Drivers of 1:10 scale cars with shallow chassis need a strong, quick steering servo where a full-height one would foul. The product is a low profile digital servo: it turns a steering horn to the angle that the receiver commands and holds it there. It works on dry, dusty tracks, with kerb knocks and long spells of side load. Water resistance is not asked for.

Its body must fit a 41 × 21 mm opening, relieved at the lead's exit, and fasten through four 4.4 mm holes on 48 × 10 mm, centred on the body. The output lies on the centre line, 13.25 mm inside the nearer pair of holes. Horns need 4 mm of the standard 25-tooth, 5.9 mm spline and an M3 screw. The lead ends in a three-way JR-pattern plug at 2.54 mm pitch. Command pulses are 1520 µs at neutral, in frames up to 330 Hz.

About 3,000 are sold a year, as a middle-priced product. The maker is a small precision firm with the usual machining, gear cutting, sheet metal, moulding, casting and printing available in house or nearby, and trade suppliers for electronics, treatments and catalogue parts.

| Need | Target |
|---|---|
| Stall torque, 8.4 V | 1.16 N·m |
| Torque held for long | 0.39 N·m (2 kg on a 20 mm horn) |
| Speed, 8.4 V | 857°/s |
| At 6.0 V | at least 0.8 N·m and 600°/s |
| Output load to survive | 1.3 N·m |
| Draw in a stall, 8.4 V | about 26 W |
| Driven travel | at least ±80° |
| Free play at the output | at most 1° in all |
| Height without spline | at most 31 mm |
| Mass with lead | at most 60 g |
| Free lead length | at least 200 mm |
| Room at the lead's exit | 6 mm |
| Pull on the lead | 10 N |

---

**A motor that fits, and the ratio it needs**

Height decides the layout. The gears, output bearing and roof need about 14 mm above the motor's face. With a 20 mm long upright motor, 1 mm behind it and 0.8 mm of screw head, the servo would stand over 35 mm high against 31. Laying such a motor down needs a crown gear and takes the sensor's place. I choose a short, wide motor instead: a coreless can 17 mm across and 12 mm long with its rear boss, upright under the gears. Its ironless rotor is light, which helps quick reversals. A brushless motor would last longer, but needs a three-phase drive on a small board.

The motor runs at 33,000 rpm and stalls at 8.0 mN·m and 3.3 A at 8.4 V, so its resistance is 2.55 Ω. Lead and bridge add about 0.13 Ω, which leaves 3.14 A and 7.6 mN·m. I assume 81% efficiency over the gears. Torque then needs a ratio of at least 1.16 / (0.0076 × 0.81) = 188, and speed allows at most 33,000 × 6 / 857 = 231. I aim for the middle.

Three stages would need nearly 6:1 each. A 12-tooth pinion of module 0.3 would then drive a wheel of some 71 teeth, about 22 mm across, wider than the body. Four stages work: 9:44, 12:45 and 12:45 in module 0.3, then 13:40 in module 0.4, together 211.5:1. Two more output teeth would need a radius of 8.68 mm, where a 1 mm end wall leaves 8.5. With 40 teeth the tips clear the wall by 0.22 mm.

Laid end to end, the four centre distances make 35.65 mm. Added to the output's 9.5 mm from the end, that overruns the opening. So I fold the train: the first and third gears turn separately on one pin, 10.6 mm from the output, and the second gear turns on another at 19.15 mm. The motor shaft lies only 0.6 mm from that second pin, so the pin stands on a bridge over the motor pinion, and the second wheel is a cup that covers the bridge.

**170 N on a 2 mm pin**

With 5% lost per mesh, the tooth forces in a stall grow from 5.6 N at the motor to about 20, 70 and 172 N. Dividing by face width, module and a form factor of about 0.35 gives bending stresses near 54, 133, 370 and 360 MPa. The first two wheels can be brass. The last two wheels and their pinions are case-hardened 16MnCr5, and the first pinion is tempered 42CrMo4. Except on the motor pinion, the pinion teeth are turned down to a stub 0.03 mm larger than the wheel's round bore, so the tooth stumps grip when it is pressed in. This lets each wheel and pinion be hobbed freely, which a small one-piece cluster would not.

The last mesh puts 172 / cos 20° = 183 N on the centre pin. Supported at both ends over 8.5 mm, the pin sees 183 × 4.65 × 3.85 / 8.5 = 385 N·mm, or 490 MPa in a 2 mm section; the third mesh adds about a tenth. Held in the deck alone, under both meshes, it would see over three times that. I therefore seat both pins in the top case too. They are bought needle rollers, hard and ground, pressed 0.02 mm tight below and slipped into 2.03 mm seats above. Each seat is held to a position zone of 0.02 mm, so that the slip takes up the scatter between the two pieces.

The output runs in two 6 × 10 × 2.5 mm ball bearings, 7.3 mm apart. One sits in the top case. The other sits inside the output gear's hub, on a hollow post of the deck, which costs no extra height. At 1.3 N·m, with 65 N on a 20 mm horn, they carry at worst about 150 N above and 160 N below. Plain bushes would cost less, but their wear would go straight into free play.

The sensor is a potentiometer under the deck. Its shaft passes through the post into an off-centre socket in the output gear, so it fits one way only. The split blade is drawn 0.08 mm thicker than the socket and has no play there. Its 220° covers the driven ±90° and the stops at ±100°. A magnetic sensor would not wear, but it would sit beside the motor's magnet and need a magnet in a steel gear.

The stop is a 1.5 mm coiled pin, 6 mm from the output's axis, that meets two shoulders in the top case. At 1.3 N·m it presses with 217 N. Round pin and flat shoulder meet on a 1.4 mm line, so Hertz gives nearly 2,000 MPa, and aluminium that yields at 276 MPa will dent.

**Three pieces of case**

Holding 0.39 N·m takes 0.94 A, so the winding makes 0.94² × 2.55 = 2.3 W. A plastic case would keep that heat in and creep at the pin seats. Die casting needs three costly tools at 3,000 a year, and the seats would still be machined. I mill 6061-T6. The middle piece has a deck with a room on each side, the top closes the gears, and a shallow cover closes the motor and board. In each of the upper two pieces the pin seats, output seat and register are cut in one set-up. Inside corners are rounded for the cutters. Four M2 × 18 screws pass through cover and middle and hold 6.6 mm of thread in the top.

The board lies beside the motor on a ledge, just above the cover's lip. It carries the controller, regulator and bridge. A full-speed reversal can put (8.4 + 8.4) / 2.68 = 6.3 A through the bridge. The controller is to drop to a third of full drive after half a second blocked. Two motor wires and three sensor wires lie in slack loops, so the board lifts out with them soldered on. The three-core lead leaves through a moulded rubber grommet clamped between cover and middle.

Assembly starts with pins, motor and potentiometer in the middle piece, then board and grommet. From above come the first gear, second gear, output and third gear; the third wheel overlaps the output wheel, so it must follow. The top case slides over the pins and the output. The cover and its four screws follow, then the label, plug and lead tie. For service the same four screws free both rooms, and the bearings' inner rings slip off.

**Against the brief**

- Stall torque at 8.4 V: met by calculation, 0.0076 × 211.5 × 0.81 = 1.30 N·m against 1.16.
- Speed at 8.4 V: not shown. 936°/s unloaded against 857 leaves 0.64 mN·m at the motor for drag.
- At 6.0 V: torque met by calculation, 0.93 N·m against 0.8. Speed not shown: 669°/s unloaded against 600 leaves 0.56 mN·m. If the measured drag is higher, the ratio must come down.
- Held torque: within the motor's torque; its temperature is to be tested.
- Load of 1.3 N·m: the stresses above suit the tooth roots and gear pins; the brass yields near 170 MPa, the case-hardened teeth's cores near 600 and the pins above 1,500. The stop shoulders need hardened steel faces, or a sum that shows the dent to be harmless. Tooth flanks, stop pin, bearings, press joints and kerb knocks are to be tested.
- Draw: met, 8.4 × 3.14 = 26 W.
- Travel: met, ±90° against ±80°.
- Free play: to be tested. I expect about 0.5° from teeth and pins, and 0.75° with the bearing fits.
- Height: met, 27.6 mm over the screw heads against 31.
- Mass: to be weighed with the board's parts on. I estimate 52 g and about 3 g of lead, against 60.
- Opening, holes, output position, spline and plug: met; the body is 40.5 × 20.5 mm, the holes 4.4 mm on 48 × 10, the output 13.25 mm inside them and the spline 4 mm long with its lead-in.
- Command pulses and frames: to be tested with the controller's program.
- Lead: length met, about 245 mm free against 200. A 3.5 mm nose on the grommet would leave 0.8 mm of the 6 mm room, which can't turn cores 1.6 mm thick. So the grommet has none and stands 1.7 mm outside the wall. That leaves 6 - 1.7 = 4.3 mm, in which the flat lead can turn on an inner radius of 4.3 - 1.6 = 2.7 mm; its bend within 6 mm is to be tested.
- Pull on the lead: to be tested. The grommet grips the cores over 4.7 mm. Passages 0.2 mm under the cores' size would hold only about 8.6 N, so they are 0.3 mm under, and I expect 8.6 × 0.3 / 0.2 = 12.9 N.
- Dust: to be tested. The output has no seal, only a 0.08 mm gap round its journal.
- Price: not costed.

There is no fuse, current sensor or thermistor, so a blocked motor depends on the controller's program. If that hangs, 26 W can overheat the servo and start a fire. The controller's watchdog is therefore switched on: a timer with its own clock, which resets the controller within 0.1 s when the program hangs. The reset switches the bridge off, and resistors on its gates keep it off until the program runs again. None of this stops a short in the bridge, so the board needs a fuse.

Some other weak spots stay open. The brass second wheel will be the first gear to wear. The plug's contacts are rated 3 A and see 3.1 A for the half second of a full stall, and more for a moment in a reversal, so higher-rated contacts must be found. The potentiometer's track wears; it and the wheel need a life test. Nothing brakes the output once the supply is gone, and the buyer is yet to be asked about that.

Every open point above holds up the release. Two trials come next:

1. Try the watchdog with the output blocked and the program halted.
2. Mould the grommet and try the lead in it for bend and pull.

design.py (build123d, millimetres) builds the pieces and their assembly, and ends with product, the parts list, where each made piece names the folder of its shop programs. Its other words: bodies: what moves as one, the first standing still; joins: how the copies of a body hold; joints: a tree, each at 0 in the pose drawn; stops: copies that meet at the end of a range; couples: gears, screws, belts and cables; cables: drawn only; order: each copy with the way it comes from, and how far; show: about six seconds of the product at work; in_place: wound, tied or threaded where it sits; yearly: how many are made in a year; spec: the ratings, loads, sizes and flows of such a product; drives: what moves each axis; tools: tool points with their payload; tolerances: datums, sizes and fits that matter, by piece. Part 1 of 2:

FILE: design.py
"""Low profile digital servo: coreless motor, four spur stages and two ball bearings in a milled aluminium case."""

import math

from build123d import *


# Case. X runs from the lead end; heights (_Z) count from the underside of the bottom cover.
LENGTH, WIDTH, HEIGHT = 40.5, 20.5, 26.8
CORNER = 1.0  # chamfer of the upright corners
EDGE = 0.2  # chamfer of the upper edges, and of most lead-ins
COVER_Z, SEAM_Z = 3.0, 12.2  # lower and upper case joint
EAR_UNDER_Z, EAR_Z = 15.8, 18.2
LOW_SHOULDER_Z, SHOULDER_Z, FIELD_Z, BOSS_Z = 23.8, 24.6, 25.8, 26.3
BOSS_D, CROWN_D, CROWN_EDGE, SHAFT_HOLE_D = 15.4, 11.0, 0.3, 6.15
FIELD_END_X, FIELD_W, FIELD_R = 16.8, 18.4, 0.5
SCALLOP_R, SCALLOP_ANGLE = 2.0, 59  # it touches the boss at this angle from X
LABEL_X, LABEL_L, LABEL_W, LABEL_R, LABEL_DEPTH = 8.7, 10.6, 16.4, 1.1, 0.2
LABEL_T, LABEL_GAP = 0.15, 0.15

# Ears: the standard servo mounting, four holes on 48 x 10.
EAR_SPAN, EAR_R = 54.0, 1.6
MOUNT_PITCH, MOUNT_D, MOUNT_SLOT = (48.0, 10.0), 4.4, 3.2

# Case screws: cross-recessed pan head M2 x 18, ISO 7045.
SCREW_PITCH = (36.5, 16.5)
SCREW_D, SCREW_L, SCREW_HEAD_D, SCREW_HEAD_H, SCREW_CLEAR_D = 2.0, 18.0, 4.0, 1.6, 2.2
RELIEF_Z, RELIEF_R = 0.8, 2.15
SCREW_THREAD, SCREW_DRILL_D, SCREW_DRILL = 7.4, 1.6, 9.0
STAND = SCREW_HEAD_H - RELIEF_Z  # the servo stands on its screw heads

# Rooms and lips: eight-sided outlines, each by its distance from the outside
ROOM_LEG, ROOM_R = 5.2, 3.0
GEAR_ROOM, SPIGOT, BAY, REBATE, LIP, TRAY, BOARD_INSET, SHEET_INSET = 1.0, 1.03, 1.8, 0.8, 0.85, 1.45, 0.95, 1.95
LEAD_WALL_X = BAY - LENGTH / 2  # inner face of the end wall, which has its full thickness round the grommet
FLOOR_Z, LIP_Z, BOARD_T, SHEET_T = 0.7, 3.5, 0.8, 0.1
LEDGE_Z = LIP_Z + BOARD_T + 0.2
CEILING_Z, DECK_Z = 13.0, 14.2
STOP_Z, LOW_ROOF_Z, ROOF_Z, HIGH_ROOF_Z = 21.3, 23.0, 23.6, 24.7
HIGH_ROOF_X, HIGH_ROOF_L, HIGH_ROOF_W = 8.8, 13.4, 16.4
POCKET_R = 2.2
CRADLE_L = 10.0  # length of the two side walls that cradle the motor
TIP_GAP = 0.22  # between gear tips and the case

# Gear stages from the motor: module, pinion teeth, wheel teeth, the pinion's profile shift, backlash off each gear's teeth
# At the output the teeth leave 0.21 deg and the play on the pins 0.26 deg, about 0.5 deg in all.
STAGES = [
    (0.3, 9, 44, 0.3, 0.018),
    (0.3, 12, 45, 0.4, 0.018),
    (0.3, 12, 45, 0.4, 0.012),
    (0.4, 13, 40, 0.3, 0.008),
]
PRESSURE_ANGLE = 20
PINIONS = [dict(module=m, teeth=small, shift=shift, backlash=backlash) for m, small, large, shift, backlash in STAGES]
WHEELS = [dict(module=m, teeth=large, shift=-shift, backlash=backlash) for m, small, large, shift, backlash in STAGES]
CENTRES = [m * (small + large) / 2 for m, small, large, *_ in STAGES]
RATIOS = [large / small for m, small, large, *_ in STAGES]  # 211.5 : 1 in all
OUTPUT_X = -LENGTH / 2 + 9.5
CENTRE_X = OUTPUT_X + CENTRES[3]
SECOND_X = CENTRE_X + CENTRES[2]
MOTOR_X = CENTRE_X + CENTRES[0]
SCALLOP_FOOT = Vector(OUTPUT_X, 0) + Vector(BOSS_D / 2, 0).rotate(Axis.Z, SCALLOP_ANGLE)
SCALLOP_CREST = SCALLOP_FOOT + Vector(SCALLOP_R, 0).rotate(Axis.Z, SCALLOP_ANGLE) + Vector(SCALLOP_R, 0)

# Gear stack
END_PLAY = 0.05
FIRST_Z, SECOND_Z, OUTPUT_Z, THIRD_Z = 14.7, 15.9, 17.6, 21.3  # undersides of the wheels
FIRST_FACE, SECOND_FACE, THIRD_FACE, OUTPUT_FACE = 1.0, 1.4, 1.8, 3.4
STACK_Z = THIRD_Z + THIRD_FACE
THIRD_PINION_Z, MOTOR_PINION_Z, MOTOR_PINION_L = 17.5, 14.1, 1.7
CUP_D, CUP_BORE_D, CUP_FLOOR_Z, CUP_Z, HUB_D, HUB_Z = 9.4, 6.7, 18.45, 19.8, 6.0, 20.6
SMALL_STUB_D, LARGE_STUB_D, STUB_GRIP = 3.5, 5.0, 0.03  # the wheels' bores, and the stubs' interference
TOOTH_EDGE = 0.1  # the gears' rims and bores are broken by this much, which their solids leave out
BRIDGE_D, PINION_ROOM_D, PINION_ROOM_Z = 6.2, 4.0, 16.1

# Gear pins: needle rollers DIN 5402-3, pressed into the deck and a slip fit in the top case
PIN_D, CENTRE_PIN_L, SECOND_PIN_L = 2.0, 11.8, 7.8
DECK_SEAT_D, TOP_SEAT_D = PIN_D - 0.02, PIN_D + 0.03  # finish-milled: the blind seats leave no run-out for a reamer
SEAT_POSITION = 0.02  # position zone of each seat, so that the slip fit takes up the scatter of the pins' pitch
GEAR_BORE, THIRD_BORE = PIN_D + 0.03, PIN_D + 0.02  # as reamed; hardening and the wheel's grip close them by about 0.01 at the stub
PIN_BOSS_D, SECOND_SEAT_Z, TOP_SEAT_Z = 4.0, 16.8, 25.0  # the centre pin's seat goes through, and it ends flush with the ceiling

# Output: the 25-tooth 5.9 mm servo spline, with an M3 thread for the horn's screw.
SPLINE_TEETH, SPLINE_D, SPLINE_ROOT_D, SPLINE_TOP_Z = 25, 5.9, 5.3, 30.8
SPLINE_END_D, SPLINE_EDGE = 5.2, 0.5  # lead-in for the horn
SPLINE_FLANK = (SPLINE_D - SPLINE_ROOT_D) / 2 + 0.05
SPLINE_GROOVE = [(SPLINE_ROOT_D / 2 + abs(y), y) for y in (-SPLINE_FLANK, 0, SPLINE_FLANK)]  # a 90 degree notch
RUN_OUT_Z, RUN_OUT_W, RUN_OUT_D = 26.3, 0.5, 5.2  # groove under the spline; the journal below it closes the crown's hole to 0.08
HORN_D, HORN_MOUTH_D = 3.0, 3.6
HORN_THREAD, HORN_DRILL_D, HORN_DRILL = 5.0, 2.5, 6.5
OUTPUT_HUB_D, OUTPUT_HUB_Z = 12.0, 16.2  # holds the lower bearing below the stop pin's hole
TRAVEL, OVERTRAVEL = 90, 10  # the controller's range each way from neutral, and the room to brake before the stop
STOP_PIN_D, STOP_PIN_L, STOP_PIN_R, STOP_PIN_SUNK = 1.5, 4.0, 6.0, 2.2
TRACK_D, TRACK_R, TRACK_Z = 14.0, 1.1, 23.3  # the roof over the pin's track clears the longest pin that ISO 8748 allows

# Ball bearings MR106. The outer rings are a light press; the inner rings slip on, so top case and output gear lift off
BEARING_BORE, BEARING_D, BEARING_W, INNER_RING_D, OUTER_RING_BORE = 6.0, 10.0, 2.5, 7.2, 8.8
JOURNAL_D, BEARING_SEAT_D, BEARING_MOUTH_D = BEARING_BORE - 0.01, BEARING_D - 0.005, 10.8  # g6, and a seat that takes 0.004 of the radial play
SHOULDER_D, RING_RELIEF_D, RING_RELIEF = 6.8, 8.8, 0.2
LOWER_BEARING_Z, UPPER_BEARING_Z = 16.0, 23.3
SHAFT_PLAY = 0.1  # between the output gear's shoulder and the upper inner ring
POST_Z = CUP_FLOOR_Z - END_PLAY  # top of the bearing post and of the bridge

# Motor. Its shaft is open at the rear, where an anvil backs it while the pinion is pressed on, flush with its tip
MOTOR_D, MOTOR_L, MOTOR_SEAT_D, MOTOR_SHAFT_D = 17.0, 11.0, 17.1, 1.0
MOTOR_PINION_BORE, MOTOR_LEAD_IN = MOTOR_SHAFT_D - 0.02, 0.15
MOTOR_PILOT_D, MOTOR_PILOT_H, MOTOR_REAR_D, MOTOR_REAR_H = 5.0, 0.6, 6.0, 1.0
MOTOR_SCREW_PITCH, MOTOR_THREAD = 10.0, 2.6
WINDING_D, WINDING_T, WINDING_L, WINDING_FLOOR, WINDING_GAP = 15.0, 0.5, 7.5, 2.0, 0.2
MOTOR_TAG_X, MOTOR_TAG_PITCH, MOTOR_TAG = -3.5, 8.0, (1.6, 1.2, 0.8)
SMALL_SCREW_D, SMALL_SCREW_L, SMALL_HEAD_D, SMALL_HEAD_H, SMALL_CLEAR_D = 1.6, 3.0, 3.2, 1.3, 1.8  # ISO 7045 M1.6

# Potentiometer
POT_W, POT_H, POT_BUSH_D, POT_BUSH_H, POT_SHAFT_D = 10.0, 4.0, 4.0, 3.0, 3.0
POT_SCREW_PITCH, POT_EAR_W, POT_EAR_T, POT_PAD_D, POT_PAD_Z = 13.4, 3.2, 0.6, 3.6, 15.4
POT_LUG_X, POT_LUG_PITCH, POT_LUG = -4.2, 1.7, (0.4, 0.9, 1.2)

# The shaft's split acetal blade springs tight in the output gear's socket. Both lie off centre, so they fit one way only
SOCKET_W, SOCKET_L, SOCKET_DEPTH, SOCKET_Y, SOCKET_LEAD_IN = 2.0, 4.4, 2.3, -0.3, 0.3
SOCKET_Z = LOWER_BEARING_Z + BEARING_W + RING_RELIEF
BLADE_T, BLADE_L, BLADE_SLIT = SOCKET_W + 0.08, 3.6, 0.5  # drawn free

# Board, with the places of its wire pads
BOARD_START_X, BOARD_END_X, BOARD_MOTOR_GAP = -17.2, 1.2, 0.3
LEAD_PAD_X, POT_PAD_X, MOTOR_PAD_X, MOTOR_PAD_Y = -15.4, -3.0, -1.0, 7.3

# Grommet and lead
CORE_D, LEAD_Z = 1.6, 2.45
NECK_W, NECK_H, NECK_R = 6.4, 3.0, 1.0
COLLAR_L, FLANGE_T, FLANGE_W, FLANGE_H = 0.6, 1.1, 7.0, 5.4
KEEPER_T, KEEPER_W, KEEPER_H, KEEPER_RISE = 1.2, 8.4, 3.6, 0.15
KEEPER_ROOM_L, KEEPER_ROOM_W, KEEPER_ROOM_R, LIP_START_X = 4.0, 10.4, 1.0, LEAD_WALL_X + KEEPER_T
PASSAGE_D, PASSAGE_WEB = CORE_D - 0.3, 0.9  # drawn free: it stretches over each core
NECK_SQUEEZE = 0.3  # the neck is drawn free: the cover presses it, and with it the lead, by this much
# The inner wires lie in slack loops, so that the board lifts clear of the bay with all of them soldered
MOTOR_WIRE_D, MOTOR_LOOP_X, MOTOR_LOOP_R = 0.8, -8.0, 2.5
POT_WIRE_D, POT_LOOP_X, POT_LOOP_Y, POT_LOOP_R, POT_LOOP_Z = 0.6, -9.0, 4.6, 2.0, 7.7
LEAD_CORES = [("#5b3330 plastic", -1), ("#e8281e plastic", 0), ("#f7902b plastic", 1)]  # ground, supply, signal
# The middle core from the grommet to the plug: x, y, and the ribbon's roll (0 flat, 90 on edge).
LEAD_PATH = [
    (-30, -0.6, 30), (-35, -0.6, 60), (-40.5, -1.2, 85), (-44.1, -3.4, 100), (-47.1, -7.8, 110), (-49, -12.8, 110),
    (-49, -17.2, 100), (-47.6, -21.3, 95), (-45.3, -24.5, 90), (-42, -27, 90), (-35, -29.1, 90), (-25.5, -31.6, 90),
    (-16.5, -34.4, 90), (-10.5, -36, 90), (-5.3, -38.9, 90), (-3.6, -42.8, 90), (-6.2, -45.3, 90), (-12, -43.3, 90),
    (-19.5, -39.3, 90), (-27.2, -36.1, 90), (-36, -33.9, 90), (-45, -33.2, 90), (-53.5, -32.7, 90), (-57.2, -30.7, 90),
    (-54.5, -29.1, 90), (-46, -31.1, 90), (-36, -32.3, 90), (-26.7, -34.6, 90), (-19, -37.8, 90), (-11.8, -41.5, 90),
    (-7, -43.5, 90), (-5.3, -42.2, 90), (-6.6, -39.9, 90), (-11.2, -37.5, 90), (-17.2, -35.8, 90), (-26.1, -33.1, 90),
    (-35, -30.8, 90),
]
LEAD_SAG = 0.05  # from each of these points to the next, until the ribbon lies on the floor

# Plug: JR servo socket housing, three contacts at 2.54 mm pitch. It stands on edge in the coil.
PLUG_L, PLUG_W, PLUG_T, PLUG_PITCH, PLUG_KEY, PLUG_KEY_L = 14.0, 7.9, 2.6, 2.54, 0.6, 9.0
PLUG_AT, PLUG_ANGLE = (-55.4, -26.4), -14
PLUG_STEP = 0.12  # the keyed end is this much narrower on each side than the grip
WINDOW_X, WINDOW_L, WINDOW_W = 4.6, 1.6, 1.6
TONGUE_L, TONGUE_SLIT = 3.0, 0.2  # the latch behind each window
CAVITY, PLUG_NOSE, PLUG_PIN_HOLE = 1.8, 0.8, 0.9
CONTACT_W, CONTACT_L, CONTACT_WALL, LANCE_H = 1.7, 11.0, 0.2, 0.4

# Twist tie round the coil
TIE_AT, TIE_ANGLE, TIE_W, TIE_T, TIE_WIRE_D, TIE_KNOT = (-27.6, -33.5), -17, 3.0, 0.2, 0.5, 2.2
TIE_PINCH = 1.6  # its width where it runs into the twist
TIE_TAILS = [(-13.2, TIE_W), (6.0, 2.0)]  # length along the coil, and width


def level(z, origin_z=0.0):
    """The plane at case height z, in a piece whose origin lies at origin_z."""
    return Plane.XY.offset(z - origin_z)


def tip_d(module, teeth, shift, **_):
    return module * (teeth + 2 + 2 * shift)


def toothed(module, teeth, shift, backlash):
    """Outline of an involute gear, with one tooth on +X."""
    alpha = math.radians(PRESSURE_ANGLE)
    pitch_r = module * teeth / 2
    base_r, root_r = pitch_r * math.cos(alpha), pitch_r - module * (1.25 - shift)
    tip_r = tip_d(module, teeth, shift) / 2
    thickness = module * (math.pi / 2 + 2 * shift * math.tan(alpha)) - backlash

    def half_angle(r):
        roll = math.acos(min(base_r / r, 1))
        return thickness / (2 * pitch_r) + math.tan(alpha) - alpha - math.tan(roll) + roll

    def point(r, angle):
        return r * math.cos(angle), r * math.sin(angle)

    radii = [root_r + (tip_r - root_r) * k / 5 for k in range(6)]
    rising, falling = [point(r, -half_angle(r)) for r in radii], [point(r, half_angle(r)) for r in reversed(radii)]
    step = math.tau / teeth
    with BuildLine(mode=Mode.PRIVATE) as tooth:
        Spline(rising)
        ThreePointArc(rising[-1], point(tip_r, 0), falling[0])
        Spline(falling)
        ThreePointArc(falling[-1], point(root_r, step / 2), point(root_r, step - half_angle(root_r)))
    return Face(Wire([edge.rotate(Axis.Z, 360 * k / teeth) for k in range(teeth) for edge in tooth.edges()]))


def turned(*profile):
    """A half section of (diameter, z) points, ready to revolve about Z."""
    with BuildSketch(Plane.XZ) as section:
        with BuildLine():
            Polyline([(d / 2, z) for d, z in profile], close=True)
        make_face()
    return section.sketch


def pad(outline, bottom, top, edge=EDGE):
    """An outline raised from bottom to top, its upper edge chamfered."""
    with BuildPart() as block:
        with BuildSketch(level(bottom)):
            add(outline)
        extrude(amount=top - bottom)
        chamfer(block.edges().group_by(Axis.Z)[-1], edge)
    return block.part


def disc(d, x=0.0):
    with BuildSketch() as outline:
        with Locations((x, 0)):
            Circle(d / 2)
    return outline.sketch


def body_outline():
    with BuildSketch() as outline:
        Rectangle(LENGTH, WIDTH)
        chamfer(outline.vertices(), CORNER)
    return outline.sketch


def room(inset, start=-LENGTH, end=LENGTH):
    """The eight-sided outline that passes inside the case screws, or its part from start to end along X."""
    with BuildSketch() as outline:
        Rectangle(LENGTH - 2 * inset, WIDTH - 2 * inset)
        chamfer(outline.vertices(), ROOM_LEG)
        fillet(outline.vertices(), ROOM_R)
        if end - start < 2 * LENGTH:
            with Locations((start, 0)):
                Rectangle(end - start, WIDTH, align=(Align.MIN, Align.CENTER), mode=Mode.INTERSECT)
            offset(amount=-POCKET_R)
            offset(amount=POCKET_R)
    return outline.sketch


def ear_outline():
    with BuildSketch() as outline:
        RectangleRounded(EAR_SPAN, WIDTH, EAR_R)
        with GridLocations(*MOUNT_PITCH, 2, 2):
            Circle(MOUNT_D / 2, mode=Mode.SUBTRACT)
        with GridLocations(EAR_SPAN, MOUNT_PITCH[1], 2, 2):
            Rectangle(EAR_SPAN - MOUNT_PITCH[0], MOUNT_SLOT, mode=Mode.SUBTRACT)
    return outline.sketch


def raised_outline(end_x, width):
    """The boss, run out through a scallop on each side into a strip of that width."""
    foot, crest = SCALLOP_FOOT, SCALLOP_CREST
    with BuildSketch() as outline:
        with BuildLine():
            ThreePointArc((foot.X, -foot.Y), (OUTPUT_X - BOSS_D / 2, 0), foot)
            for side in (1, -1):
                RadiusArc((foot.X, side * foot.Y), (crest.X, side * crest.Y), -side * SCALLOP_R)
                Polyline((crest.X, side * crest.Y), (crest.X, side * width / 2), (end_x, side * width / 2), (end_x, 0))
        make_face()
    return outline.sketch


def shoulder_outline():
    with BuildSketch() as outline:
        add(raised_outline(LENGTH / 2, WIDTH))
        chamfer(outline.vertices().group_by(Axis.X)[-1].filter_by(lambda v: abs(v.Y) > 1), CORNER)
    return outline.sketch


def field_outline():
    with BuildSketch() as outline:
        add(raised_outline(FIELD_END_X, FIELD_W))
        fillet(outline.vertices().filter_by(lambda v: abs(abs(v.Y) - FIELD_W / 2) < 1e-6), FIELD_R)
    return outline.sketch


def gear_roof_outline():
    """Room for the third wheel and the second gear, behind the two stop shoulders."""
    with BuildSketch() as outline:
        add(room(GEAR_ROOM, start=CENTRE_X))
        add(disc(tip_d(**WHEELS[2]) + 2 * TIP_GAP, CENTRE_X))
    return outline.sketch


def high_roof_outline():
    with BuildSketch() as outline:
        with Locations((HIGH_ROOF_X, 0)):
            RectangleRounded(HIGH_ROOF_L, HIGH_ROOF_W, POCKET_R)
    return outline.sketch


def stop_room_outline():
    """The stop pin's sweep; its straight wall forms the two stop shoulders."""
    return room(GEAR_ROOM, end=OUTPUT_X + STOP_PIN_R * math.sin(math.radians(OVERTRAVEL)) + STOP_PIN_D / 2)


def track_outline():
    """The part of the stop pin's room that lies under the boss, where the roof can stand higher."""
    with BuildSketch() as outline:
        add(disc(TRACK_D, OUTPUT_X))
        add(stop_room_outline(), mode=Mode.INTERSECT)
        fillet(outline.vertices().group_by(Axis.X)[-1], TRACK_R)
    return outline.sketch


def rebate_outline():
    return room(REBATE, start=LEAD_WALL_X)


def tray_outline():
    return room(TRAY, start=LEAD_WALL_X)


def keeper_room_outline():
    with BuildSketch() as outline:
        with Locations((LEAD_WALL_X + KEEPER_ROOM_L / 2, 0)):
            RectangleRounded(KEEPER_ROOM_L, KEEPER_ROOM_W, KEEPER_ROOM_R)
    return outline.sketch


def socket_outline():
    with BuildSketch() as outline:
        with Locations((0, SOCKET_Y)):
            SlotOverall(SOCKET_L, SOCKET_W)
    return outline.sketch


def bay_outline():
    with BuildSketch() as outline:
        add(room(BAY, end=MOTOR_X - CRADLE_L / 2))
        add(room(BAY, start=MOTOR_X + CRADLE_L / 2))
        add(disc(MOTOR_SEAT_D, MOTOR_X))
    return outline.sketch


def bridge_outline():
    """The second pin's post over the motor pinion, cut back for the first wheel."""
    with BuildSketch() as outline:
        add(disc(BRIDGE_D, SECOND_X))
        add(disc(tip_d(**WHEELS[0]) + 2 * TIP_GAP, CENTRE_X), mode=Mode.SUBTRACT)
    return outline.sketch


def rib_outline():
    """Braces the bearing post and takes the potentiometer's screws."""
    with BuildSketch() as outline:
        with Locations((OUTPUT_X, 0)):
            SlotCenterToCenter(POT_SCREW_PITCH, POT_PAD_D, rotation=90)
            Circle(SHOULDER_D / 2)
        fillet(outline.vertices().filter_by(lambda v: abs(v.Y) < SHOULDER_D / 2), POCKET_R)
    return outline.sketch


def relief_outline():
    """The four corners of the cover that are lowered for the screw heads."""
    with BuildSketch() as outline:
        with GridLocations(LENGTH, WIDTH, 2, 2):
            RectangleRounded(LENGTH - SCREW_PITCH[0] + 2 * RELIEF_R, WIDTH - SCREW_PITCH[1] + 2 * RELIEF_R, RELIEF_R)
    return outline.sketch


def lead_notch(origin_z):
    """The grommet's opening, across the joint of cover and middle case."""
    with BuildSketch(Plane.YZ.offset(-LENGTH / 2)) as outline:
        with Locations((0, LEAD_Z - origin_z)):
            RectangleRounded(NECK_W, NECK_H, NECK_R)
    return outline.sketch


def board_outline():
    with BuildSketch() as outline:
        add(room(BOARD_INSET, BOARD_START_X, BOARD_END_X))
        add(disc(MOTOR_D + 2 * BOARD_MOTOR_GAP, MOTOR_X), mode=Mode.SUBTRACT)
    return outline.sketch


def label_outline(gap=0.0):
    with BuildSketch() as outline:
        RectangleRounded(LABEL_L - 2 * gap, LABEL_W - 2 * gap, LABEL_R - gap)
    return outline.sketch


def make_top_case():
    with BuildPart() as top:
        add(pad(ear_outline(), EAR_UNDER_Z - SEAM_Z, EAR_Z - SEAM_Z))
        add(pad(body_outline(), 0, LOW_SHOULDER_Z - SEAM_Z))
        add(pad(shoulder_outline(), 0, SHOULDER_Z - SEAM_Z))
        add(pad(field_outline(), 0, FIELD_Z - SEAM_Z))
        add(pad(disc(BOSS_D, OUTPUT_X), 0, BOSS_Z - SEAM_Z))
        add(pad(disc(CROWN_D, OUTPUT_X), 0, HEIGHT - SEAM_Z, CROWN_EDGE))
        with BuildSketch(level(FIELD_Z, SEAM_Z)):
            with Locations((LABEL_X, 0)):
                add(label_outline())
        extrude(amount=-LABEL_DEPTH, mode=Mode.SUBTRACT)

        # Gear room with its stop shoulders and two pin bosses
        for outline, roof in ((room(GEAR_ROOM), STOP_Z), (stop_room_outline(), LOW_ROOF_Z), (track_outline(), TRACK_Z),
                              (gear_roof_outline(), ROOF_Z), (high_roof_outline(), HIGH_ROOF_Z)):
            extrude(outline, roof - SEAM_Z, dir=(0, 0, 1), mode=Mode.SUBTRACT)
        chamfer(top.faces().sort_by(Axis.Z)[0].inner_wires()[0].edges(), EDGE)
        with Locations(level(STACK_Z + END_PLAY, SEAM_Z)), Locations((CENTRE_X, 0), (SECOND_X, 0)):
            Cylinder(PIN_BOSS_D / 2, TOP_SEAT_Z - STACK_Z, align=(Align.CENTER, Align.CENTER, Align.MIN))
        with Locations(Plane(level(STACK_Z + END_PLAY, SEAM_Z).origin, z_dir=(0, 0, -1), x_dir=(1, 0, 0))):
            with Locations((CENTRE_X, 0), (SECOND_X, 0)):
                CounterSinkHole(TOP_SEAT_D / 2, TOP_SEAT_D / 2 + EDGE, TOP_SEAT_Z - STACK_Z - END_PLAY, 90)

        # Bearing seat, relieved over the inner ring
        mouth, seat = TRACK_Z - SEAM_Z, UPPER_BEARING_Z + BEARING_W - SEAM_Z
        section = turned((0, 0), (BEARING_MOUTH_D, 0), (BEARING_MOUTH_D, mouth), (BEARING_SEAT_D + 2 * EDGE, mouth),
                         (BEARING_SEAT_D, mouth + EDGE), (BEARING_SEAT_D, seat), (RING_RELIEF_D, seat), (RING_RELIEF_D, seat + RING_RELIEF),
                         (SHAFT_HOLE_D, seat + RING_RELIEF), (SHAFT_HOLE_D, HEIGHT), (0, HEIGHT))
        revolve(Pos(OUTPUT_X, 0) * section, Axis((OUTPUT_X, 0, 0), (0, 0, 1)), mode=Mode.SUBTRACT)

        # Tapped holes for the case screws
        with GridLocations(*SCREW_PITCH, 2, 2):
            Hole(SCREW_D / 2, SCREW_THREAD)
            Hole(SCREW_DRILL_D / 2, SCREW_DRILL)
    return top.part


def make_middle_case():
    with BuildPart() as middle:
        extrude(body_outline(), SEAM_Z - COVER_Z)
        with GridLocations(*SCREW_PITCH, 2, 2):
            Hole(SCREW_CLEAR_D / 2)

        # Gear deck: spigot for the top case, bearing post, pin boss, bridge and screw pads
        deck = DECK_Z - COVER_Z
        add(pad(room(SPIGOT), 0, deck))
        add(pad(disc(JOURNAL_D, OUTPUT_X), 0, POST_Z - COVER_Z))
        with BuildSketch(level(deck)):
            add(disc(SHOULDER_D, OUTPUT_X))
        extrude(amount=LOWER_BEARING_Z - DECK_Z)
        with BuildSketch(level(deck)):
            add(disc(PIN_BOSS_D, CENTRE_X))
        extrude(amount=FIRST_Z - END_PLAY - DECK_Z)
        with BuildSketch(level(deck)):
            add(bridge_outline())
        extrude(amount=POST_Z - DECK_Z)
        with BuildSketch(level(deck)):
            add(rib_outline())
        extrude(amount=POT_PAD_Z - DECK_Z)
        for x, mouth, floor in ((CENTRE_X, FIRST_Z - END_PLAY, CEILING_Z), (SECOND_X, POST_Z, SECOND_SEAT_Z)):
            with Locations((x, 0, mouth - COVER_Z)):
                CounterSinkHole(DECK_SEAT_D / 2, DECK_SEAT_D / 2 + TOOTH_EDGE, mouth - floor, 90)

        # From below: rebate for cover and board, bay with the motor's seat, pilot and pinion room
        for outline, roof in ((rebate_outline(), LEDGE_Z), (bay_outline(), CEILING_Z),
                              (disc(MOTOR_PILOT_D, MOTOR_X), CEILING_Z + MOTOR_PILOT_H + 0.1),
                              (disc(PINION_ROOM_D, MOTOR_X), PINION_ROOM_Z), (disc(POT_BUSH_D, OUTPUT_X), POST_Z)):
            extrude(outline, roof - COVER_Z, dir=(0, 0, 1), mode=Mode.SUBTRACT)
        with Locations((MOTOR_X, 0)), GridLocations(0, MOTOR_SCREW_PITCH, 1, 2):
            Hole(SMALL_CLEAR_D / 2)
        with Locations((OUTPUT_X, 0)), GridLocations(0, POT_SCREW_PITCH, 1, 2):
            Hole(SMALL_SCREW_D / 2)
        extrude(lead_notch(COVER_Z), BAY + 1, mode=Mode.SUBTRACT)
    return middle.part


def make_bottom_cover():
    with BuildPart() as cover:
        extrude(body_outline(), COVER_Z)
        extrude(relief_outline(), RELIEF_Z, mode=Mode.SUBTRACT)
        with GridLocations(*SCREW_PITCH, 2, 2):
            Hole(SCREW_CLEAR_D / 2)

        # Lip that locates the cover and stands just under the board, and the tray inside it
        add(pad(room(LIP), COVER_Z, LIP_Z))
        with Locations((LIP_START_X, 0, COVER_Z)):
            Box(LENGTH, WIDTH, LIP_Z, align=(Align.MAX, Align.CENTER, Align.MIN), mode=Mode.SUBTRACT)
        with BuildSketch(level(FLOOR_Z)):
            add(tray_outline())
            add(keeper_room_outline())
        extrude(amount=LIP_Z, mode=Mode.SUBTRACT)
        extrude(lead_notch(0), BAY + 1, mode=Mode.SUBTRACT)
    return cover.part


def make_output_gear():
    """The origin is the middle of the hub's underside."""
    wheel, socket, shoulder, groove, top = (
        z - OUTPUT_HUB_Z for z in (OUTPUT_Z, SOCKET_Z, UPPER_BEARING_Z - SHAFT_PLAY, RUN_OUT_Z, SPLINE_TOP_Z))
    with BuildPart() as gear:
        revolve(turned((0, 0), (OUTPUT_HUB_D - 2 * TOOTH_EDGE, 0), (OUTPUT_HUB_D, TOOTH_EDGE), (OUTPUT_HUB_D, wheel), (SHOULDER_D, wheel),
                       (SHOULDER_D, shoulder), (JOURNAL_D, shoulder), (JOURNAL_D, groove - TOOTH_EDGE), (SPLINE_D, groove),
                       (RUN_OUT_D, groove), (RUN_OUT_D, groove + RUN_OUT_W), (SPLINE_D, groove + RUN_OUT_W),
                       (SPLINE_D, top - SPLINE_EDGE), (SPLINE_END_D, top), (0, top)), Axis.Z)
        with BuildSketch(level(groove + RUN_OUT_W)):
            with PolarLocations(0, SPLINE_TEETH):
                Polygon(*reversed(SPLINE_GROOVE), align=None)
        extrude(amount=top, mode=Mode.SUBTRACT)
        extrude(Pos(0, 0, wheel) * toothed(**WHEELS[3]), OUTPUT_FACE, dir=(0, 0, 1))
        with Locations((0, 0, top)):
            CounterSinkHole(HORN_D / 2, HORN_MOUTH_D / 2, HORN_THREAD, 90)
            Hole(HORN_DRILL_D / 2, HORN_DRILL)

        # Seat of the lower bearing, socket for the potentiometer's blade and hole for the stop pin
        seat = socket - RING_RELIEF
        revolve(turned((0, 0), (BEARING_SEAT_D + 2 * EDGE, 0), (BEARING_SEAT_D, EDGE), (BEARING_SEAT_D, seat), (RING_RELIEF_D, seat),
                       (RING_RELIEF_D, socket), (0, socket)), Axis.Z, mode=Mode.SUBTRACT)
        with BuildSketch(level(socket)):
            add(socket_outline())
        extrude(amount=SOCKET_DEPTH, mode=Mode.SUBTRACT)
        chamfer(gear.faces().filter_by(Plane.XY).sort_by_distance((0, SOCKET_L / 2, socket))[0].inner_wires()[0].edges(), SOCKET_LEAD_IN)
        with Locations((-STOP_PIN_R, 0, wheel + OUTPUT_FACE)):
            Hole(STOP_PIN_D / 2, STOP_PIN_SUNK)
    return gear.part


def pinion(teeth, length, bore, stub_d=0.0, stub=(0, 0)):
    """A pinion whose teeth are turned down over the stub, which is pressed into its wheel"""
    with BuildPart() as gear:
        extrude(toothed(**teeth), length, dir=(0, 0, 1))
        if stub_d:
            with BuildSketch(level(stub[0])):
                Circle(tip_d(**teeth))
                Circle((stub_d + STUB_GRIP) / 2, mode=Mode.SUBTRACT)
            extrude(amount=stub[1] - stub[0], mode=Mode.SUBTRACT)
        Hole(bore / 2)
    return gear.part


def plain_wheel(teeth, face, bore):
    with BuildPart() as gear:
        extrude(toothed(**teeth), face, dir=(0, 0, 1))
        Hole(bore / 2)
    return gear.part


FIRST_PINION_L = THIRD_PINION_Z - END_PLAY - FIRST_Z
SECOND_PINION_L = STACK_Z - CUP_FLOOR_Z
THIRD_PINION_L = STACK_Z - THIRD_PINION_Z


def make_motor_pinion():
    with BuildPart() as gear:
        add(pinion(PINIONS[0], MOTOR_PINION_L, MOTOR_PINION_BORE))
        chamfer(gear.edges().filter_by(GeomType.CIRCLE).group_by(SortBy.RADIUS)[0], MOTOR_LEAD_IN)
    return gear.part


def make_first_pinion():
    return pinion(PINIONS[1], FIRST_PINION_L, GEAR_BORE, SMALL_STUB_D, (0, FIRST_FACE))


def make_second_pinion():
    return pinion(PINIONS[2], SECOND_PINION_L, GEAR_BORE, SMALL_STUB_D, (0, HUB_Z - CUP_FLOOR_Z))


def make_third_pinion():
    return pinion(PINIONS[3], THIRD_PINION_L, THIRD_BORE, LARGE_STUB_D, (THIRD_PINION_L - THIRD_FACE, THIRD_PINION_L))


def make_first_wheel():
    return plain_wheel(WHEELS[0], FIRST_FACE, SMALL_STUB_D)


def make_third_wheel():
    return plain_wheel(WHEELS[2], THIRD_FACE, LARGE_STUB_D)


def make_second_wheel():
    """A stepped cup that covers the bridge"""
    cup, hub = CUP_Z - SECOND_Z, HUB_Z - SECOND_Z
    with BuildPart() as gear:
        extrude(toothed(**WHEELS[1]), SECOND_FACE, dir=(0, 0, 1))
        revolve(turned((0, 0), (CUP_D, 0), (CUP_D, cup - EDGE), (CUP_D - 2 * EDGE, cup), (HUB_D, cup), (HUB_D, hub), (0, hub)), Axis.Z)
        Hole(CUP_BORE_D / 2, CUP_FLOOR_Z - SECOND_Z)
        Hole(SMALL_STUB_D / 2)
    return gear.part


def pin(d, length):
    with BuildPart() as rod:
        extrude(disc(d), length)
        chamfer(rod.edges().filter_by(GeomType.CIRCLE), TOOTH_EDGE)
    return rod.part


def make_centre_pin():
    return pin(PIN_D, CENTRE_PIN_L)


def make_second_pin():
    return pin(PIN_D, SECOND_PIN_L)


def make_stop_pin():
    """The coiled strip as a solid, at its fitted size"""
    return pin(STOP_PIN_D, STOP_PIN_L)


def make_inner_ring():
    with BuildPart() as ring:
        extrude(disc(INNER_RING_D), BEARING_W)
        Hole(BEARING_BORE / 2)
    return ring.part


def make_outer_ring():
    """Balls and cage are one solid with this ring, and stand back from its faces"""
    with BuildPart() as ring:
        revolve(turned((OUTER_RING_BORE, 0), (BEARING_D, 0), (BEARING_D, BEARING_W), (OUTER_RING_BORE, BEARING_W),
                       (OUTER_RING_BORE, BEARING_W - EDGE), (INNER_RING_D + 0.06, BEARING_W - EDGE),
                       (INNER_RING_D + 0.06, EDGE), (OUTER_RING_BORE, EDGE)), Axis.Z)
        chamfer(ring.edges().filter_by(GeomType.CIRCLE).group_by(SortBy.RADIUS)[-1], TOOTH_EDGE)
    return ring.part


def winding_section(gap=0.0):
    """The rotor's ironless cup on its commutator disc; with a gap, its room between magnet and can."""
    outer, inner, floor = WINDING_D + 2 * gap, WINDING_D - 2 * WINDING_T - 2 * gap, WINDING_FLOOR - MOTOR_L
    return turned((0, floor - gap), (outer, floor - gap), (outer, floor + WINDING_L + gap), (inner, floor + WINDING_L + gap),
                  (inner, floor + WINDING_T + gap), (0, floor + WINDING_T + gap))


def make_motor():
    """Can, magnet and end cap; the origin is the middle of the front face"""
    with BuildPart() as motor:
        extrude(disc(MOTOR_D), -MOTOR_L)
        chamfer(motor.edges().filter_by(GeomType.CIRCLE), EDGE)
        extrude(disc(MOTOR_PILOT_D - 0.02), MOTOR_PILOT_H)
        extrude(disc(MOTOR_REAR_D), -MOTOR_L - MOTOR_REAR_H)
        with Locations((MOTOR_TAG_X, 0, -MOTOR_L)), GridLocations(0, MOTOR_TAG_PITCH, 1, 2):
            Box(*MOTOR_TAG, align=(Align.CENTER, Align.CENTER, Align.MAX))
        with GridLocations(0, MOTOR_SCREW_PITCH, 1, 2):
            Hole(SMALL_SCREW_D / 2, MOTOR_THREAD)
        Hole(MOTOR_SHAFT_D / 2 + 0.03)
        revolve(winding_section(WINDING_GAP), Axis.Z, mode=Mode.SUBTRACT)
    return motor.part


def make_motor_rotor():
    with BuildPart() as rotor:
        add(pad(disc(MOTOR_SHAFT_D), -MOTOR_L - MOTOR_REAR_H, MOTOR_PINION_Z + MOTOR_PINION_L - CEILING_Z, MOTOR_LEAD_IN))
        revolve(winding_section(), Axis.Z)
    return rotor.part


def make_potentiometer():
    """Square body with pilot bush, two ears and three lugs; the origin is the middle of the mounting face"""
    with BuildPart() as pot:
        with BuildSketch():
            RectangleRounded(POT_W, POT_W, 1)
        extrude(amount=-POT_H)
        with BuildSketch():
            SlotCenterToCenter(POT_SCREW_PITCH, POT_EAR_W, rotation=90)
        extrude(amount=-POT_EAR_T)
        add(pad(disc(POT_BUSH_D - 0.04), 0, POT_BUSH_H))
        with Locations((POT_LUG_X, 0, -POT_H)), GridLocations(0, POT_LUG_PITCH, 1, 3):
            Box(*POT_LUG, align=(Align.CENTER, Align.CENTER, Align.MAX))
        with GridLocations(0, POT_SCREW_PITCH, 1, 2):
            Hole(SMALL_CLEAR_D / 2)
        Hole(POT_SHAFT_D / 2 + 0.03, POT_BUSH_H)
    return pot.part


def make_potentiometer_shaft():
    """Each prong of the blade presses with some 4 N, which holds several times the wiper's drag"""
    top = SOCKET_Z + SOCKET_DEPTH - EDGE - CEILING_Z
    root = top - BLADE_L
    with BuildPart() as shaft:
        add(pad(disc(POT_SHAFT_D), root, top))
        with BuildSketch(Plane.YZ) as blade:
            with Locations((SOCKET_Y, root)):
                Rectangle(BLADE_T, BLADE_L, align=(Align.CENTER, Align.MIN))
            chamfer(blade.vertices().group_by(Axis.Y)[-1], SOCKET_LEAD_IN)
        extrude(amount=POT_SHAFT_D, both=True, mode=Mode.INTERSECT)
        with Locations((0, SOCKET_Y, root)):
            Box(2 * POT_SHAFT_D, BLADE_SLIT, BLADE_L, align=(Align.CENTER, Align.CENTER, Align.MIN), mode=Mode.SUBTRACT)
        with BuildSketch(level(root)):
            Circle(POT_SHAFT_D / 2)
        extrude(amount=END_PLAY - POT_BUSH_H - root)
    return shaft.part


def pan_screw(d, length, head_d, head_h):
    """Cross-recessed; the origin is the middle of the face that bears."""
    with BuildPart() as screw:
        extrude(disc(head_d), head_h)
        fillet(screw.edges().group_by(Axis.Z)[-1], 0.5 * head_h)
        extrude(disc(d), -length)
        chamfer(screw.edges().group_by(Axis.Z)[0], EDGE)
        for angle in (0, 90):
            with BuildSketch(level(head_h)):
                Rectangle(d, d / 4, rotation=angle)
            extrude(amount=-0.7 * head_h, taper=10, mode=Mode.SUBTRACT)
    return screw.part


def make_case_screw():
    return pan_screw(SCREW_D, SCREW_L, SCREW_HEAD_D, SCREW_HEAD_H)


def make_small_screw():
    return pan_screw(SMALL_SCREW_D, SMALL_SCREW_L, SMALL_HEAD_D, SMALL_HEAD_H)


def make_board():
    with BuildPart() as board:
        extrude(board_outline(), BOARD_T, dir=(0, 0, 1))
    return board.part


def make_insulating_sheet():
    with BuildPart() as sheet:
        extrude(room(SHEET_INSET), SHEET_T, dir=(0, 0, 1))
    return sheet.part


def make_label():
    with BuildPart() as label:
        extrude(label_outline(LABEL_GAP), LABEL_T)
    return label.part


def lead_passage():
    """One lobe for each core."""
    with BuildSketch(Plane.YZ) as outline:
        with GridLocations(CORE_D, 0, len(LEAD_CORES), 1):
            Circle(PASSAGE_D / 2)
        Rectangle(2 * CORE_D, PASSAGE_WEB)
    return outline.sketch


def make_grommet():
    """The origin is the lead's middle, in the case's end face."""
    flange_x = -COLLAR_L - FLANGE_T
    with BuildPart() as grommet:
        for x, length, width, height, radius, rise in ((flange_x, FLANGE_T, FLANGE_W, FLANGE_H, 0.5, 0),
                                                       (-COLLAR_L, COLLAR_L, FLANGE_W - 0.2, NECK_H + 0.8, NECK_R, 0),
                                                       (0, BAY, NECK_W, NECK_H + NECK_SQUEEZE, NECK_R, 0),
                                                       (BAY, KEEPER_T, KEEPER_W, KEEPER_H, 0.5, KEEPER_RISE)):
            with BuildSketch(Plane.YZ.offset(x)):
                with Locations((0, rise)):
                    RectangleRounded(width, height, radius)
            extrude(amount=length)
        extrude(lead_passage(), LENGTH, both=True, mode=Mode.SUBTRACT)
    return grommet.part


def make_plug_housing():
    """The origin is the middle of the mating face; the lead enters from +X."""
    with BuildPart() as plug:
        with BuildSketch(Plane.YZ):
            keyed_end = Rectangle(PLUG_T, PLUG_W - 2 * PLUG_STEP)
            chamfer(keyed_end.vertices().group_by(Axis.X)[-1], PLUG_KEY)
        extrude(amount=PLUG_KEY_L)
        with Locations((PLUG_KEY_L, 0)):
            Box(PLUG_L - PLUG_KEY_L, PLUG_T, PLUG_W, align=(Align.MIN, Align.CENTER, Align.CENTER))
        for x, size in ((0, PLUG_PIN_HOLE), (PLUG_NOSE, CAVITY)):
            with BuildSketch(Plane.YZ.offset(x)):
                with GridLocations(0, PLUG_PITCH, 1, 3):
                    Rectangle(size, size)
            extrude(amount=PLUG_L, mode=Mode.SUBTRACT)
        with BuildSketch(Plane.XZ):
            with Locations((WINDOW_X, 0)), GridLocations(0, PLUG_PITCH, 1, 3):
                Rectangle(WINDOW_L, WINDOW_W)
                with GridLocations(0, WINDOW_W - TONGUE_SLIT, 1, 2):
                    Rectangle(WINDOW_L / 2 + TONGUE_L, TONGUE_SLIT, align=(Align.MIN, Align.CENTER))
        extrude(amount=PLUG_T, mode=Mode.SUBTRACT)
    return plug.part


def make_contact():
    """A crimp socket with the lance that latches in the housing's window; a plain tube, without leaves and crimp"""
    catch = WINDOW_X + WINDOW_L / 2 - PLUG_NOSE - END_PLAY
    with BuildPart() as contact:
        with BuildSketch(Plane.YZ):
            Rectangle(CONTACT_W, CONTACT_W)
            Rectangle(CONTACT_W - 2 * CONTACT_WALL, CONTACT_W - 2 * CONTACT_WALL, mode=Mode.SUBTRACT)
        extrude(amount=CONTACT_L)
        with BuildSketch():
            Polygon((catch - WINDOW_L + EDGE, -CONTACT_W / 2), (catch, -CONTACT_W / 2 - LANCE_H), (catch, -CONTACT_W / 2), align=None)
        extrude(amount=WINDOW_W / 2 - EDGE, both=True)
    return contact.part


def make_twist_tie():
    """A foil strip round four strands of the lead, with its two tails laid along the coil; the twist is a plain knob"""
    wide, high = 4 * CORE_D + 2 * TIE_T, 3 * CORE_D + 2 * TIE_T
    with BuildPart() as tie:
        with BuildSketch(Plane.YZ):
            with Locations((0, high / 2)):
                RectangleRounded(wide, high, CORE_D / 2 + TIE_T)
                RectangleRounded(wide - 2 * TIE_T, high - 2 * TIE_T, CORE_D / 2, mode=Mode.SUBTRACT)
        extrude(amount=TIE_W / 2, both=True)
        with BuildSketch(Plane.XZ):
            Trapezoid(TIE_W, high, math.degrees(math.atan2(high, (TIE_W - TIE_PINCH) / 2)), align=(Align.CENTER, Align.MIN))
        extrude(amount=wide, both=True, mode=Mode.INTERSECT)
        with BuildSketch(Plane.XZ.offset(wide / 2 - TIE_T / 2)):
            with Locations((0, high / 2)):
                SlotOverall(high - CORE_D, TIE_WIRE_D, rotation=90)
        extrude(amount=TIE_WIRE_D / 2 + TIE_T / 2)
        with BuildSketch(level(high - TIE_T / 2)):
            with Locations((0, -CORE_D / 2)):
                SlotOverall(TIE_W + 0.6, TIE_KNOT, rotation=90)
        extrude(amount=TIE_KNOT / 2 + TIE_T)
        fillet(tie.edges().group_by(Axis.Z)[-1], 3 * TIE_T)
        for length, width in TIE_TAILS:
            with BuildSketch(Plane.YZ):
                with Locations((-CORE_D / 2, high + 2.5 * TIE_T)):
                    Rectangle(width, TIE_T, rotation=18)
                    Circle(TIE_WIRE_D / 2)
            extrude(amount=length)
    return tie.part


def at(x, z, y=0.0, turn=0.0):
    """A place in the product, by its case height."""
    return Location((x, y, z + STAND), (0, 0, turn))

FLIP = Rot(180, 0, 0)
SIDES = (-1, 1)
SCREW_PLACES = [(i * SCREW_PITCH[0] / 2, j * SCREW_PITCH[1] / 2) for i in SIDES for j in SIDES]
PLUG_PLACE = Location((*PLUG_AT, PLUG_W / 2), (0, 0, PLUG_ANGLE))

if __name__ == "__main__":
    inner_ring, outer_ring = make_inner_ring(), make_outer_ring()
    case_screw, small_screw, contact = make_case_screw(), make_small_screw(), make_contact()
    assembly = Compound(children=[
        at(0, COVER_Z) * make_middle_case(),  # Middle case-1
        at(0, SEAM_Z) * make_top_case(),  # Top case-1
        at(0, 0) * make_bottom_cover(),  # Bottom cover-1
        *[at(x, RELIEF_Z, y) * FLIP * case_screw for x, y in SCREW_PLACES],  # Case screw
        at(LABEL_X, FIELD_Z - LABEL_DEPTH) * make_label(),  # Label-1
        at(0, FLOOR_Z) * make_insulating_sheet(),  # Insulating sheet-1
        at(MOTOR_X, CEILING_Z) * make_motor(),  # Motor-1
        at(MOTOR_X, CEILING_Z) * make_motor_rotor(),  # Motor rotor-1
        at(MOTOR_X, MOTOR_PINION_Z) * make_motor_pinion(),  # Motor pinion-1
        *[at(MOTOR_X, DECK_Z, side * MOTOR_SCREW_PITCH / 2) * small_screw for side in SIDES],  # Small screw
        at(OUTPUT_X, CEILING_Z) * make_potentiometer(),  # Potentiometer-1
        at(OUTPUT_X, CEILING_Z) * make_potentiometer_shaft(),  # Potentiometer shaft-1
        *[at(OUTPUT_X, CEILING_Z - POT_EAR_T, side * POT_SCREW_PITCH / 2) * FLIP * small_screw for side in SIDES],  # Small screw
        at(CENTRE_X, CEILING_Z) * make_centre_pin(),  # Centre pin-1
        at(SECOND_X, SECOND_SEAT_Z) * make_second_pin(),  # Second pin-1
        at(CENTRE_X, FIRST_Z) * make_first_wheel(),  # First wheel-1
        at(CENTRE_X, FIRST_Z) * make_first_pinion(),  # First pinion-1
        at(SECOND_X, SECOND_Z) * make_second_wheel(),  # Second wheel-1
        at(SECOND_X, CUP_FLOOR_Z, turn=180 / PINIONS[2]["teeth"]) * make_second_pinion(),  # Second pinion-1
        at(CENTRE_X, THIRD_Z) * make_third_wheel(),  # Third wheel-1
        at(CENTRE_X, THIRD_PINION_Z) * make_third_pinion(),  # Third pinion-1
        at(OUTPUT_X, OUTPUT_HUB_Z) * make_output_gear(),  # Output gear-1
        at(OUTPUT_X - STOP_PIN_R, OUTPUT_Z + OUTPUT_FACE - STOP_PIN_SUNK) * make_stop_pin(),  # Stop pin-1
        *[at(OUTPUT_X, z) * inner_ring for z in (LOWER_BEARING_Z, UPPER_BEARING_Z)],  # Bearing inner ring
        *[at(OUTPUT_X, z) * outer_ring for z in (LOWER_BEARING_Z, UPPER_BEARING_Z)],  # Bearing outer ring
        at(0, LEDGE_Z - BOARD_T) * make_board(),  # Board-1
        at(-LENGTH / 2, LEAD_Z) * make_grommet(),  # Grommet-1
        PLUG_PLACE * make_plug_housing(),  # Plug housing-1
        *[PLUG_PLACE * Pos(PLUG_NOSE, 0, -place * PLUG_PITCH) * contact for _, place in LEAD_CORES],  # Contact
        Location((*TIE_AT, 0), (0, 0, TIE_ANGLE)) * make_twist_tie(),  # Twist tie-1
    ])


def point(x, z, y=0.0):
    return [x, y, z + STAND]


def cable(d, finish, stations):
    """A cable on the case through (point, direction) stations."""
    return {"d": d, "finish": finish, "through": [["case", list(p), list(way)] for p, way in stations]}


def lead_core(finish, place):
    """One core of the ribbon: from its pad through the grommet, round the coil and into its contact."""
    y = place * CORE_D
    exit_x = -LENGTH / 2 - COLLAR_L - FLANGE_T
    straight = (LEAD_PAD_X, LEDGE_Z - BOARD_T - CORE_D / 2), (LEAD_WALL_X + KEEPER_T, LEAD_Z), (exit_x, LEAD_Z)
    stations = [(point(x, z, y), (-1, 0, 0)) for x, z in straight]
    mouth, crimp = ((PLUG_PLACE * Pos(x, 0, -place * PLUG_PITCH)).position for x in (PLUG_L + 0.5, PLUG_NOSE + CONTACT_L))
    plan = [Vector(exit_x, 0), *(Vector(x, y) for x, y, _ in LEAD_PATH), Vector(mouth.X, mouth.Y)]
    for k, (_, _, roll) in enumerate(LEAD_PATH, 1):
        before, here, after = plan[k - 1:k + 2]
        way = ((here - before).normalized() + (after - here).normalized()).normalized()
        across = way.cross(Vector(0, 0, 1)) * math.cos(math.radians(roll)) - Vector(0, 0, math.sin(math.radians(roll)))
        height = max(LEAD_Z + STAND - k * LEAD_SAG, 1.5 * CORE_D + TIE_T)
        stations.append((here + Vector(0, 0, height) + across * y, way))
    inward = (crimp - mouth).normalized()
    return cable(CORE_D, finish, stations + [(mouth, inward), (crimp, inward)])


def motor_wire(finish, side):
    """From the motor's tag, in a loop under the board, to its pad."""
    z, loop_y = CEILING_Z - MOTOR_L - MOTOR_TAG[2] / 2 - 0.1, side * (MOTOR_PAD_Y - MOTOR_LOOP_R)
    return cable(MOTOR_WIRE_D, finish, [
        (point(MOTOR_X + MOTOR_TAG_X - MOTOR_TAG[0] / 2, z, side * MOTOR_TAG_PITCH / 2), (-1, 0, 0)),
        (point(MOTOR_LOOP_X, z, loop_y - side * MOTOR_LOOP_R), (-1, 0, 0)),
        (point(MOTOR_LOOP_X - MOTOR_LOOP_R, z, loop_y), (0, side, 0)),
        (point(MOTOR_LOOP_X, z, side * MOTOR_PAD_Y), (1, 0, 0)),
        (point(MOTOR_PAD_X - MOTOR_LOOP_R, z, side * MOTOR_PAD_Y), (1, 0, 0)),
        (point(MOTOR_PAD_X, LEDGE_Z - BOARD_T, side * MOTOR_PAD_Y), (0, 0, 1))])


def pot_wire(finish, place):
    """From the potentiometer's lug, in an S between its body and the board, to its pad; the three lie one over another."""
    y, z, r = place * POT_LUG_PITCH, POT_LOOP_Z + place * (POT_WIRE_D + 0.05), POT_LOOP_R
    lug_x, lug_z = OUTPUT_X + POT_LUG_X, CEILING_Z - POT_H - POT_LUG[2] + POT_WIRE_D / 2
    return cable(POT_WIRE_D, finish, [
        (point(lug_x + POT_LUG[0] / 2, lug_z, y), (1, 0, 0)),
        (point(POT_LOOP_X - r, z, POT_LOOP_Y), (0, 1, 0)),
        (point(POT_LOOP_X, z, POT_LOOP_Y + r), (1, 0, 0)),
        (point(POT_LOOP_X + r, z, POT_LOOP_Y), (0, -1, 0)),
        (point(POT_PAD_X - 2 * r, z, -POT_LOOP_Y), (0, -1, 0)),
        (point(POT_PAD_X - r, z, -POT_LOOP_Y - r), (1, 0, 0)),
        (point(POT_PAD_X, z, -POT_LOOP_Y), (0, 1, 0)),
        (point(POT_PAD_X, z, y - r), (0, 1, 0)),
        (point(POT_PAD_X, LEDGE_Z, y), (0, 0, -1))])


def hinge(name, x, z, **more):
    return {"name": name, "type": "hinge", "on": "case", "moves": name, "at": point(x, z), "axis": [0, 0, 1], **more}


def thread(male, d, pitch, x, y, start, end):
    return {"male": male, "d": d, "pitch": pitch, "from": [x, y, start], "to": [x, y, end]}


def pin_seat_tolerances(origin_z, inset, bearing_z, seat_zs):
    """Both pin seats, placed from the upper case joint (A), the output's axis (B) and the side of the register (C)."""
    joint, side = SEAM_Z - origin_z, WIDTH / 2 - inset
    return {"general": "ISO 2768-mK",
            "datums": [[0, side + inset / 2, joint], [OUTPUT_X, 0, bearing_z + BEARING_W / 2 - origin_z],
                       [0, side, joint + (DECK_Z - SEAM_Z) / 2]],
            "features": [{"at": [x, 0, z - origin_z], "size": "H7", "position": SEAT_POSITION}
                         for x, z in zip((CENTRE_X, SECOND_X), seat_zs)]}


ALUMINIUM, BRASS = "aluminium 6061-T6", "brass C360"
RUBBER, FILM = "rubber NBR", "PET"
GEAR_STEEL, TEMPERED_STEEL, PIN_STEEL = "case-hardening steel 16MnCr5", "alloy steel 42CrMo4", "bearing steel 100Cr6"
MOTOR = "coreless DC motor 17 x 12, 8.4 V, 33000 rpm, stall 8.0 mNm at 3.3 A"
POTENTIOMETER = "servo potentiometer 5 k linear, 220 deg, 10 mm square, split acetal shaft"
BEARING = "ball bearing MR106 6x10x2.5, radial play MC4 (8 to 13 um)"
ABOVE, BELOW = [0, 0, 1], [0, 0, -1]

product = {
    "name": "Low profile digital servo",
    "yearly": 3000,
    "pieces": {
        "Top case": {"folder": "top_case", "material": ALUMINIUM, "finish": "aluminium",
                     "threads": [thread(False, SCREW_D, 0.4, x, y, 0, SCREW_THREAD) for x, y in SCREW_PLACES]},
        "Middle case": {"folder": "middle_case", "material": ALUMINIUM, "finish": "black anodised"},
        "Bottom cover": {"folder": "bottom_cover", "material": ALUMINIUM, "finish": "aluminium"},
        "Output gear": {"folder": "output_gear", "material": GEAR_STEEL, "finish": "nickel"},
        "Third wheel": {"folder": "third_wheel", "material": GEAR_STEEL, "finish": "steel"},
        "Third pinion": {"folder": "third_pinion", "material": GEAR_STEEL, "finish": "steel"},
        "Second wheel": {"folder": "second_wheel", "material": BRASS, "finish": "brass"},
        "Second pinion": {"folder": "second_pinion", "material": GEAR_STEEL, "finish": "steel"},
        "First wheel": {"folder": "first_wheel", "material": BRASS, "finish": "brass"},
        "First pinion": {"folder": "first_pinion", "material": TEMPERED_STEEL, "finish": "steel"},
        "Motor pinion": {"folder": "motor_pinion", "material": BRASS, "finish": "brass"},
        "Board": {"folder": "board", "material": "FR4", "finish": "green plastic"},
        "Grommet": {"folder": "grommet", "material": RUBBER, "finish": "black rubber"},
        "Insulating sheet": {"folder": "insulating_sheet", "material": FILM, "finish": "white plastic"},
        "Label": {"folder": "label", "material": FILM, "finish": "#c4c5c4 plastic"},
        "Motor": {"bought": MOTOR, "material": "steel", "finish": "zinc steel", "grams": 11.5,
                  "threads": [thread(False, SMALL_SCREW_D, 0.35, 0, side * MOTOR_SCREW_PITCH / 2, 0, -MOTOR_THREAD) for side in SIDES]},
        "Motor rotor": {"bought": MOTOR, "material": "steel", "finish": "steel", "grams": 1.5},
        "Potentiometer": {"bought": POTENTIOMETER, "material": "PBT-GF30", "finish": "black plastic", "grams": 0.9},
        "Potentiometer shaft": {"bought": POTENTIOMETER, "material": "acetal (POM)", "finish": "black plastic", "grams": 0.1},
        "Bearing inner ring": {"bought": BEARING, "material": "steel", "finish": "steel", "grams": 0.2},
        "Bearing outer ring": {"bought": BEARING, "material": "steel", "finish": "steel", "grams": 0.35},
        "Centre pin": {"bought": "needle roller DIN5402-3 2x11.8 G2, 60 HRC, ground", "material": PIN_STEEL, "finish": "steel", "grams": 0.29},
        "Second pin": {"bought": "needle roller DIN5402-3 2x7.8 G2, 60 HRC, ground", "material": PIN_STEEL, "finish": "steel", "grams": 0.19},
        "Stop pin": {"bought": "coiled spring pin ISO8748 1.5x4", "material": "spring steel", "finish": "steel", "grams": 0.04},
        "Case screw": {"bought": "ISO7045 M2x18", "finish": "blackened steel"},
        "Small screw": {"bought": "ISO7045 M1.6x3", "finish": "zinc steel"},
        "Plug housing": {"bought": "JR servo plug housing, 3 way, 2.54 mm", "material": "PA6", "finish": "black plastic", "grams": 0.2},
        "Contact": {"bought": "crimp socket contact 2.54 mm, 3 A", "material": "phosphor bronze", "finish": "gold", "grams": 0.08},
        "Twist tie": {"bought": "twist tie, gold foil on wire", "material": "PET", "finish": "gold", "grams": 0.1},
    },
    "bodies": {
        "case": ["Middle case-1", "Top case-1", "Bottom cover-1"],
        "output": ["Output gear-1", "Stop pin-1", "Bearing outer ring-1", "Bearing inner ring-2", "Potentiometer shaft-1"],
        "third gear": ["Third wheel-1", "Third pinion-1"],
        "second gear": ["Second wheel-1", "Second pinion-1"],
        "first gear": ["First wheel-1", "First pinion-1"],
        "rotor": ["Motor rotor-1", "Motor pinion-1"],
    },
    "joins": [
        ["Motor pinion-1", "Motor rotor-1", "press"],
        ["First pinion-1", "First wheel-1", "press"],
        ["Second pinion-1", "Second wheel-1", "press"],
        ["Third pinion-1", "Third wheel-1", "press"],
        ["Centre pin-1", "Middle case-1", "press"],
        ["Second pin-1", "Middle case-1", "press"],
        ["Potentiometer shaft-1", "Output gear-1", "press"],
        ["Stop pin-1", "Output gear-1", "press"],
        ["Bearing outer ring-1", "Output gear-1", "press"],
        ["Bearing outer ring-2", "Top case-1", "press"],
        ["Board-1", "Middle case-1", "glue"],  # dabs of silicone on the ledge
        ["Insulating sheet-1", "Bottom cover-1", "glue"],
        ["Label-1", "Top case-1", "glue"],
        *[[f"Contact-{k}", "Plug housing-1", "snap"] for k in (1, 2, 3)],
    ],
    "joints": [
        hinge("output", OUTPUT_X, UPPER_BEARING_Z, range=[-TRAVEL, TRAVEL]),
        hinge("third gear", CENTRE_X, THIRD_Z),
        hinge("second gear", SECOND_X, HUB_Z),
        hinge("first gear", CENTRE_X, FIRST_Z + FIRST_FACE),
        hinge("rotor", MOTOR_X, CEILING_Z),
    ],
    "stops": [{"joint": "output", "at": side * (TRAVEL + OVERTRAVEL), "between": ["Stop pin-1", "Top case-1"]} for side in SIDES],
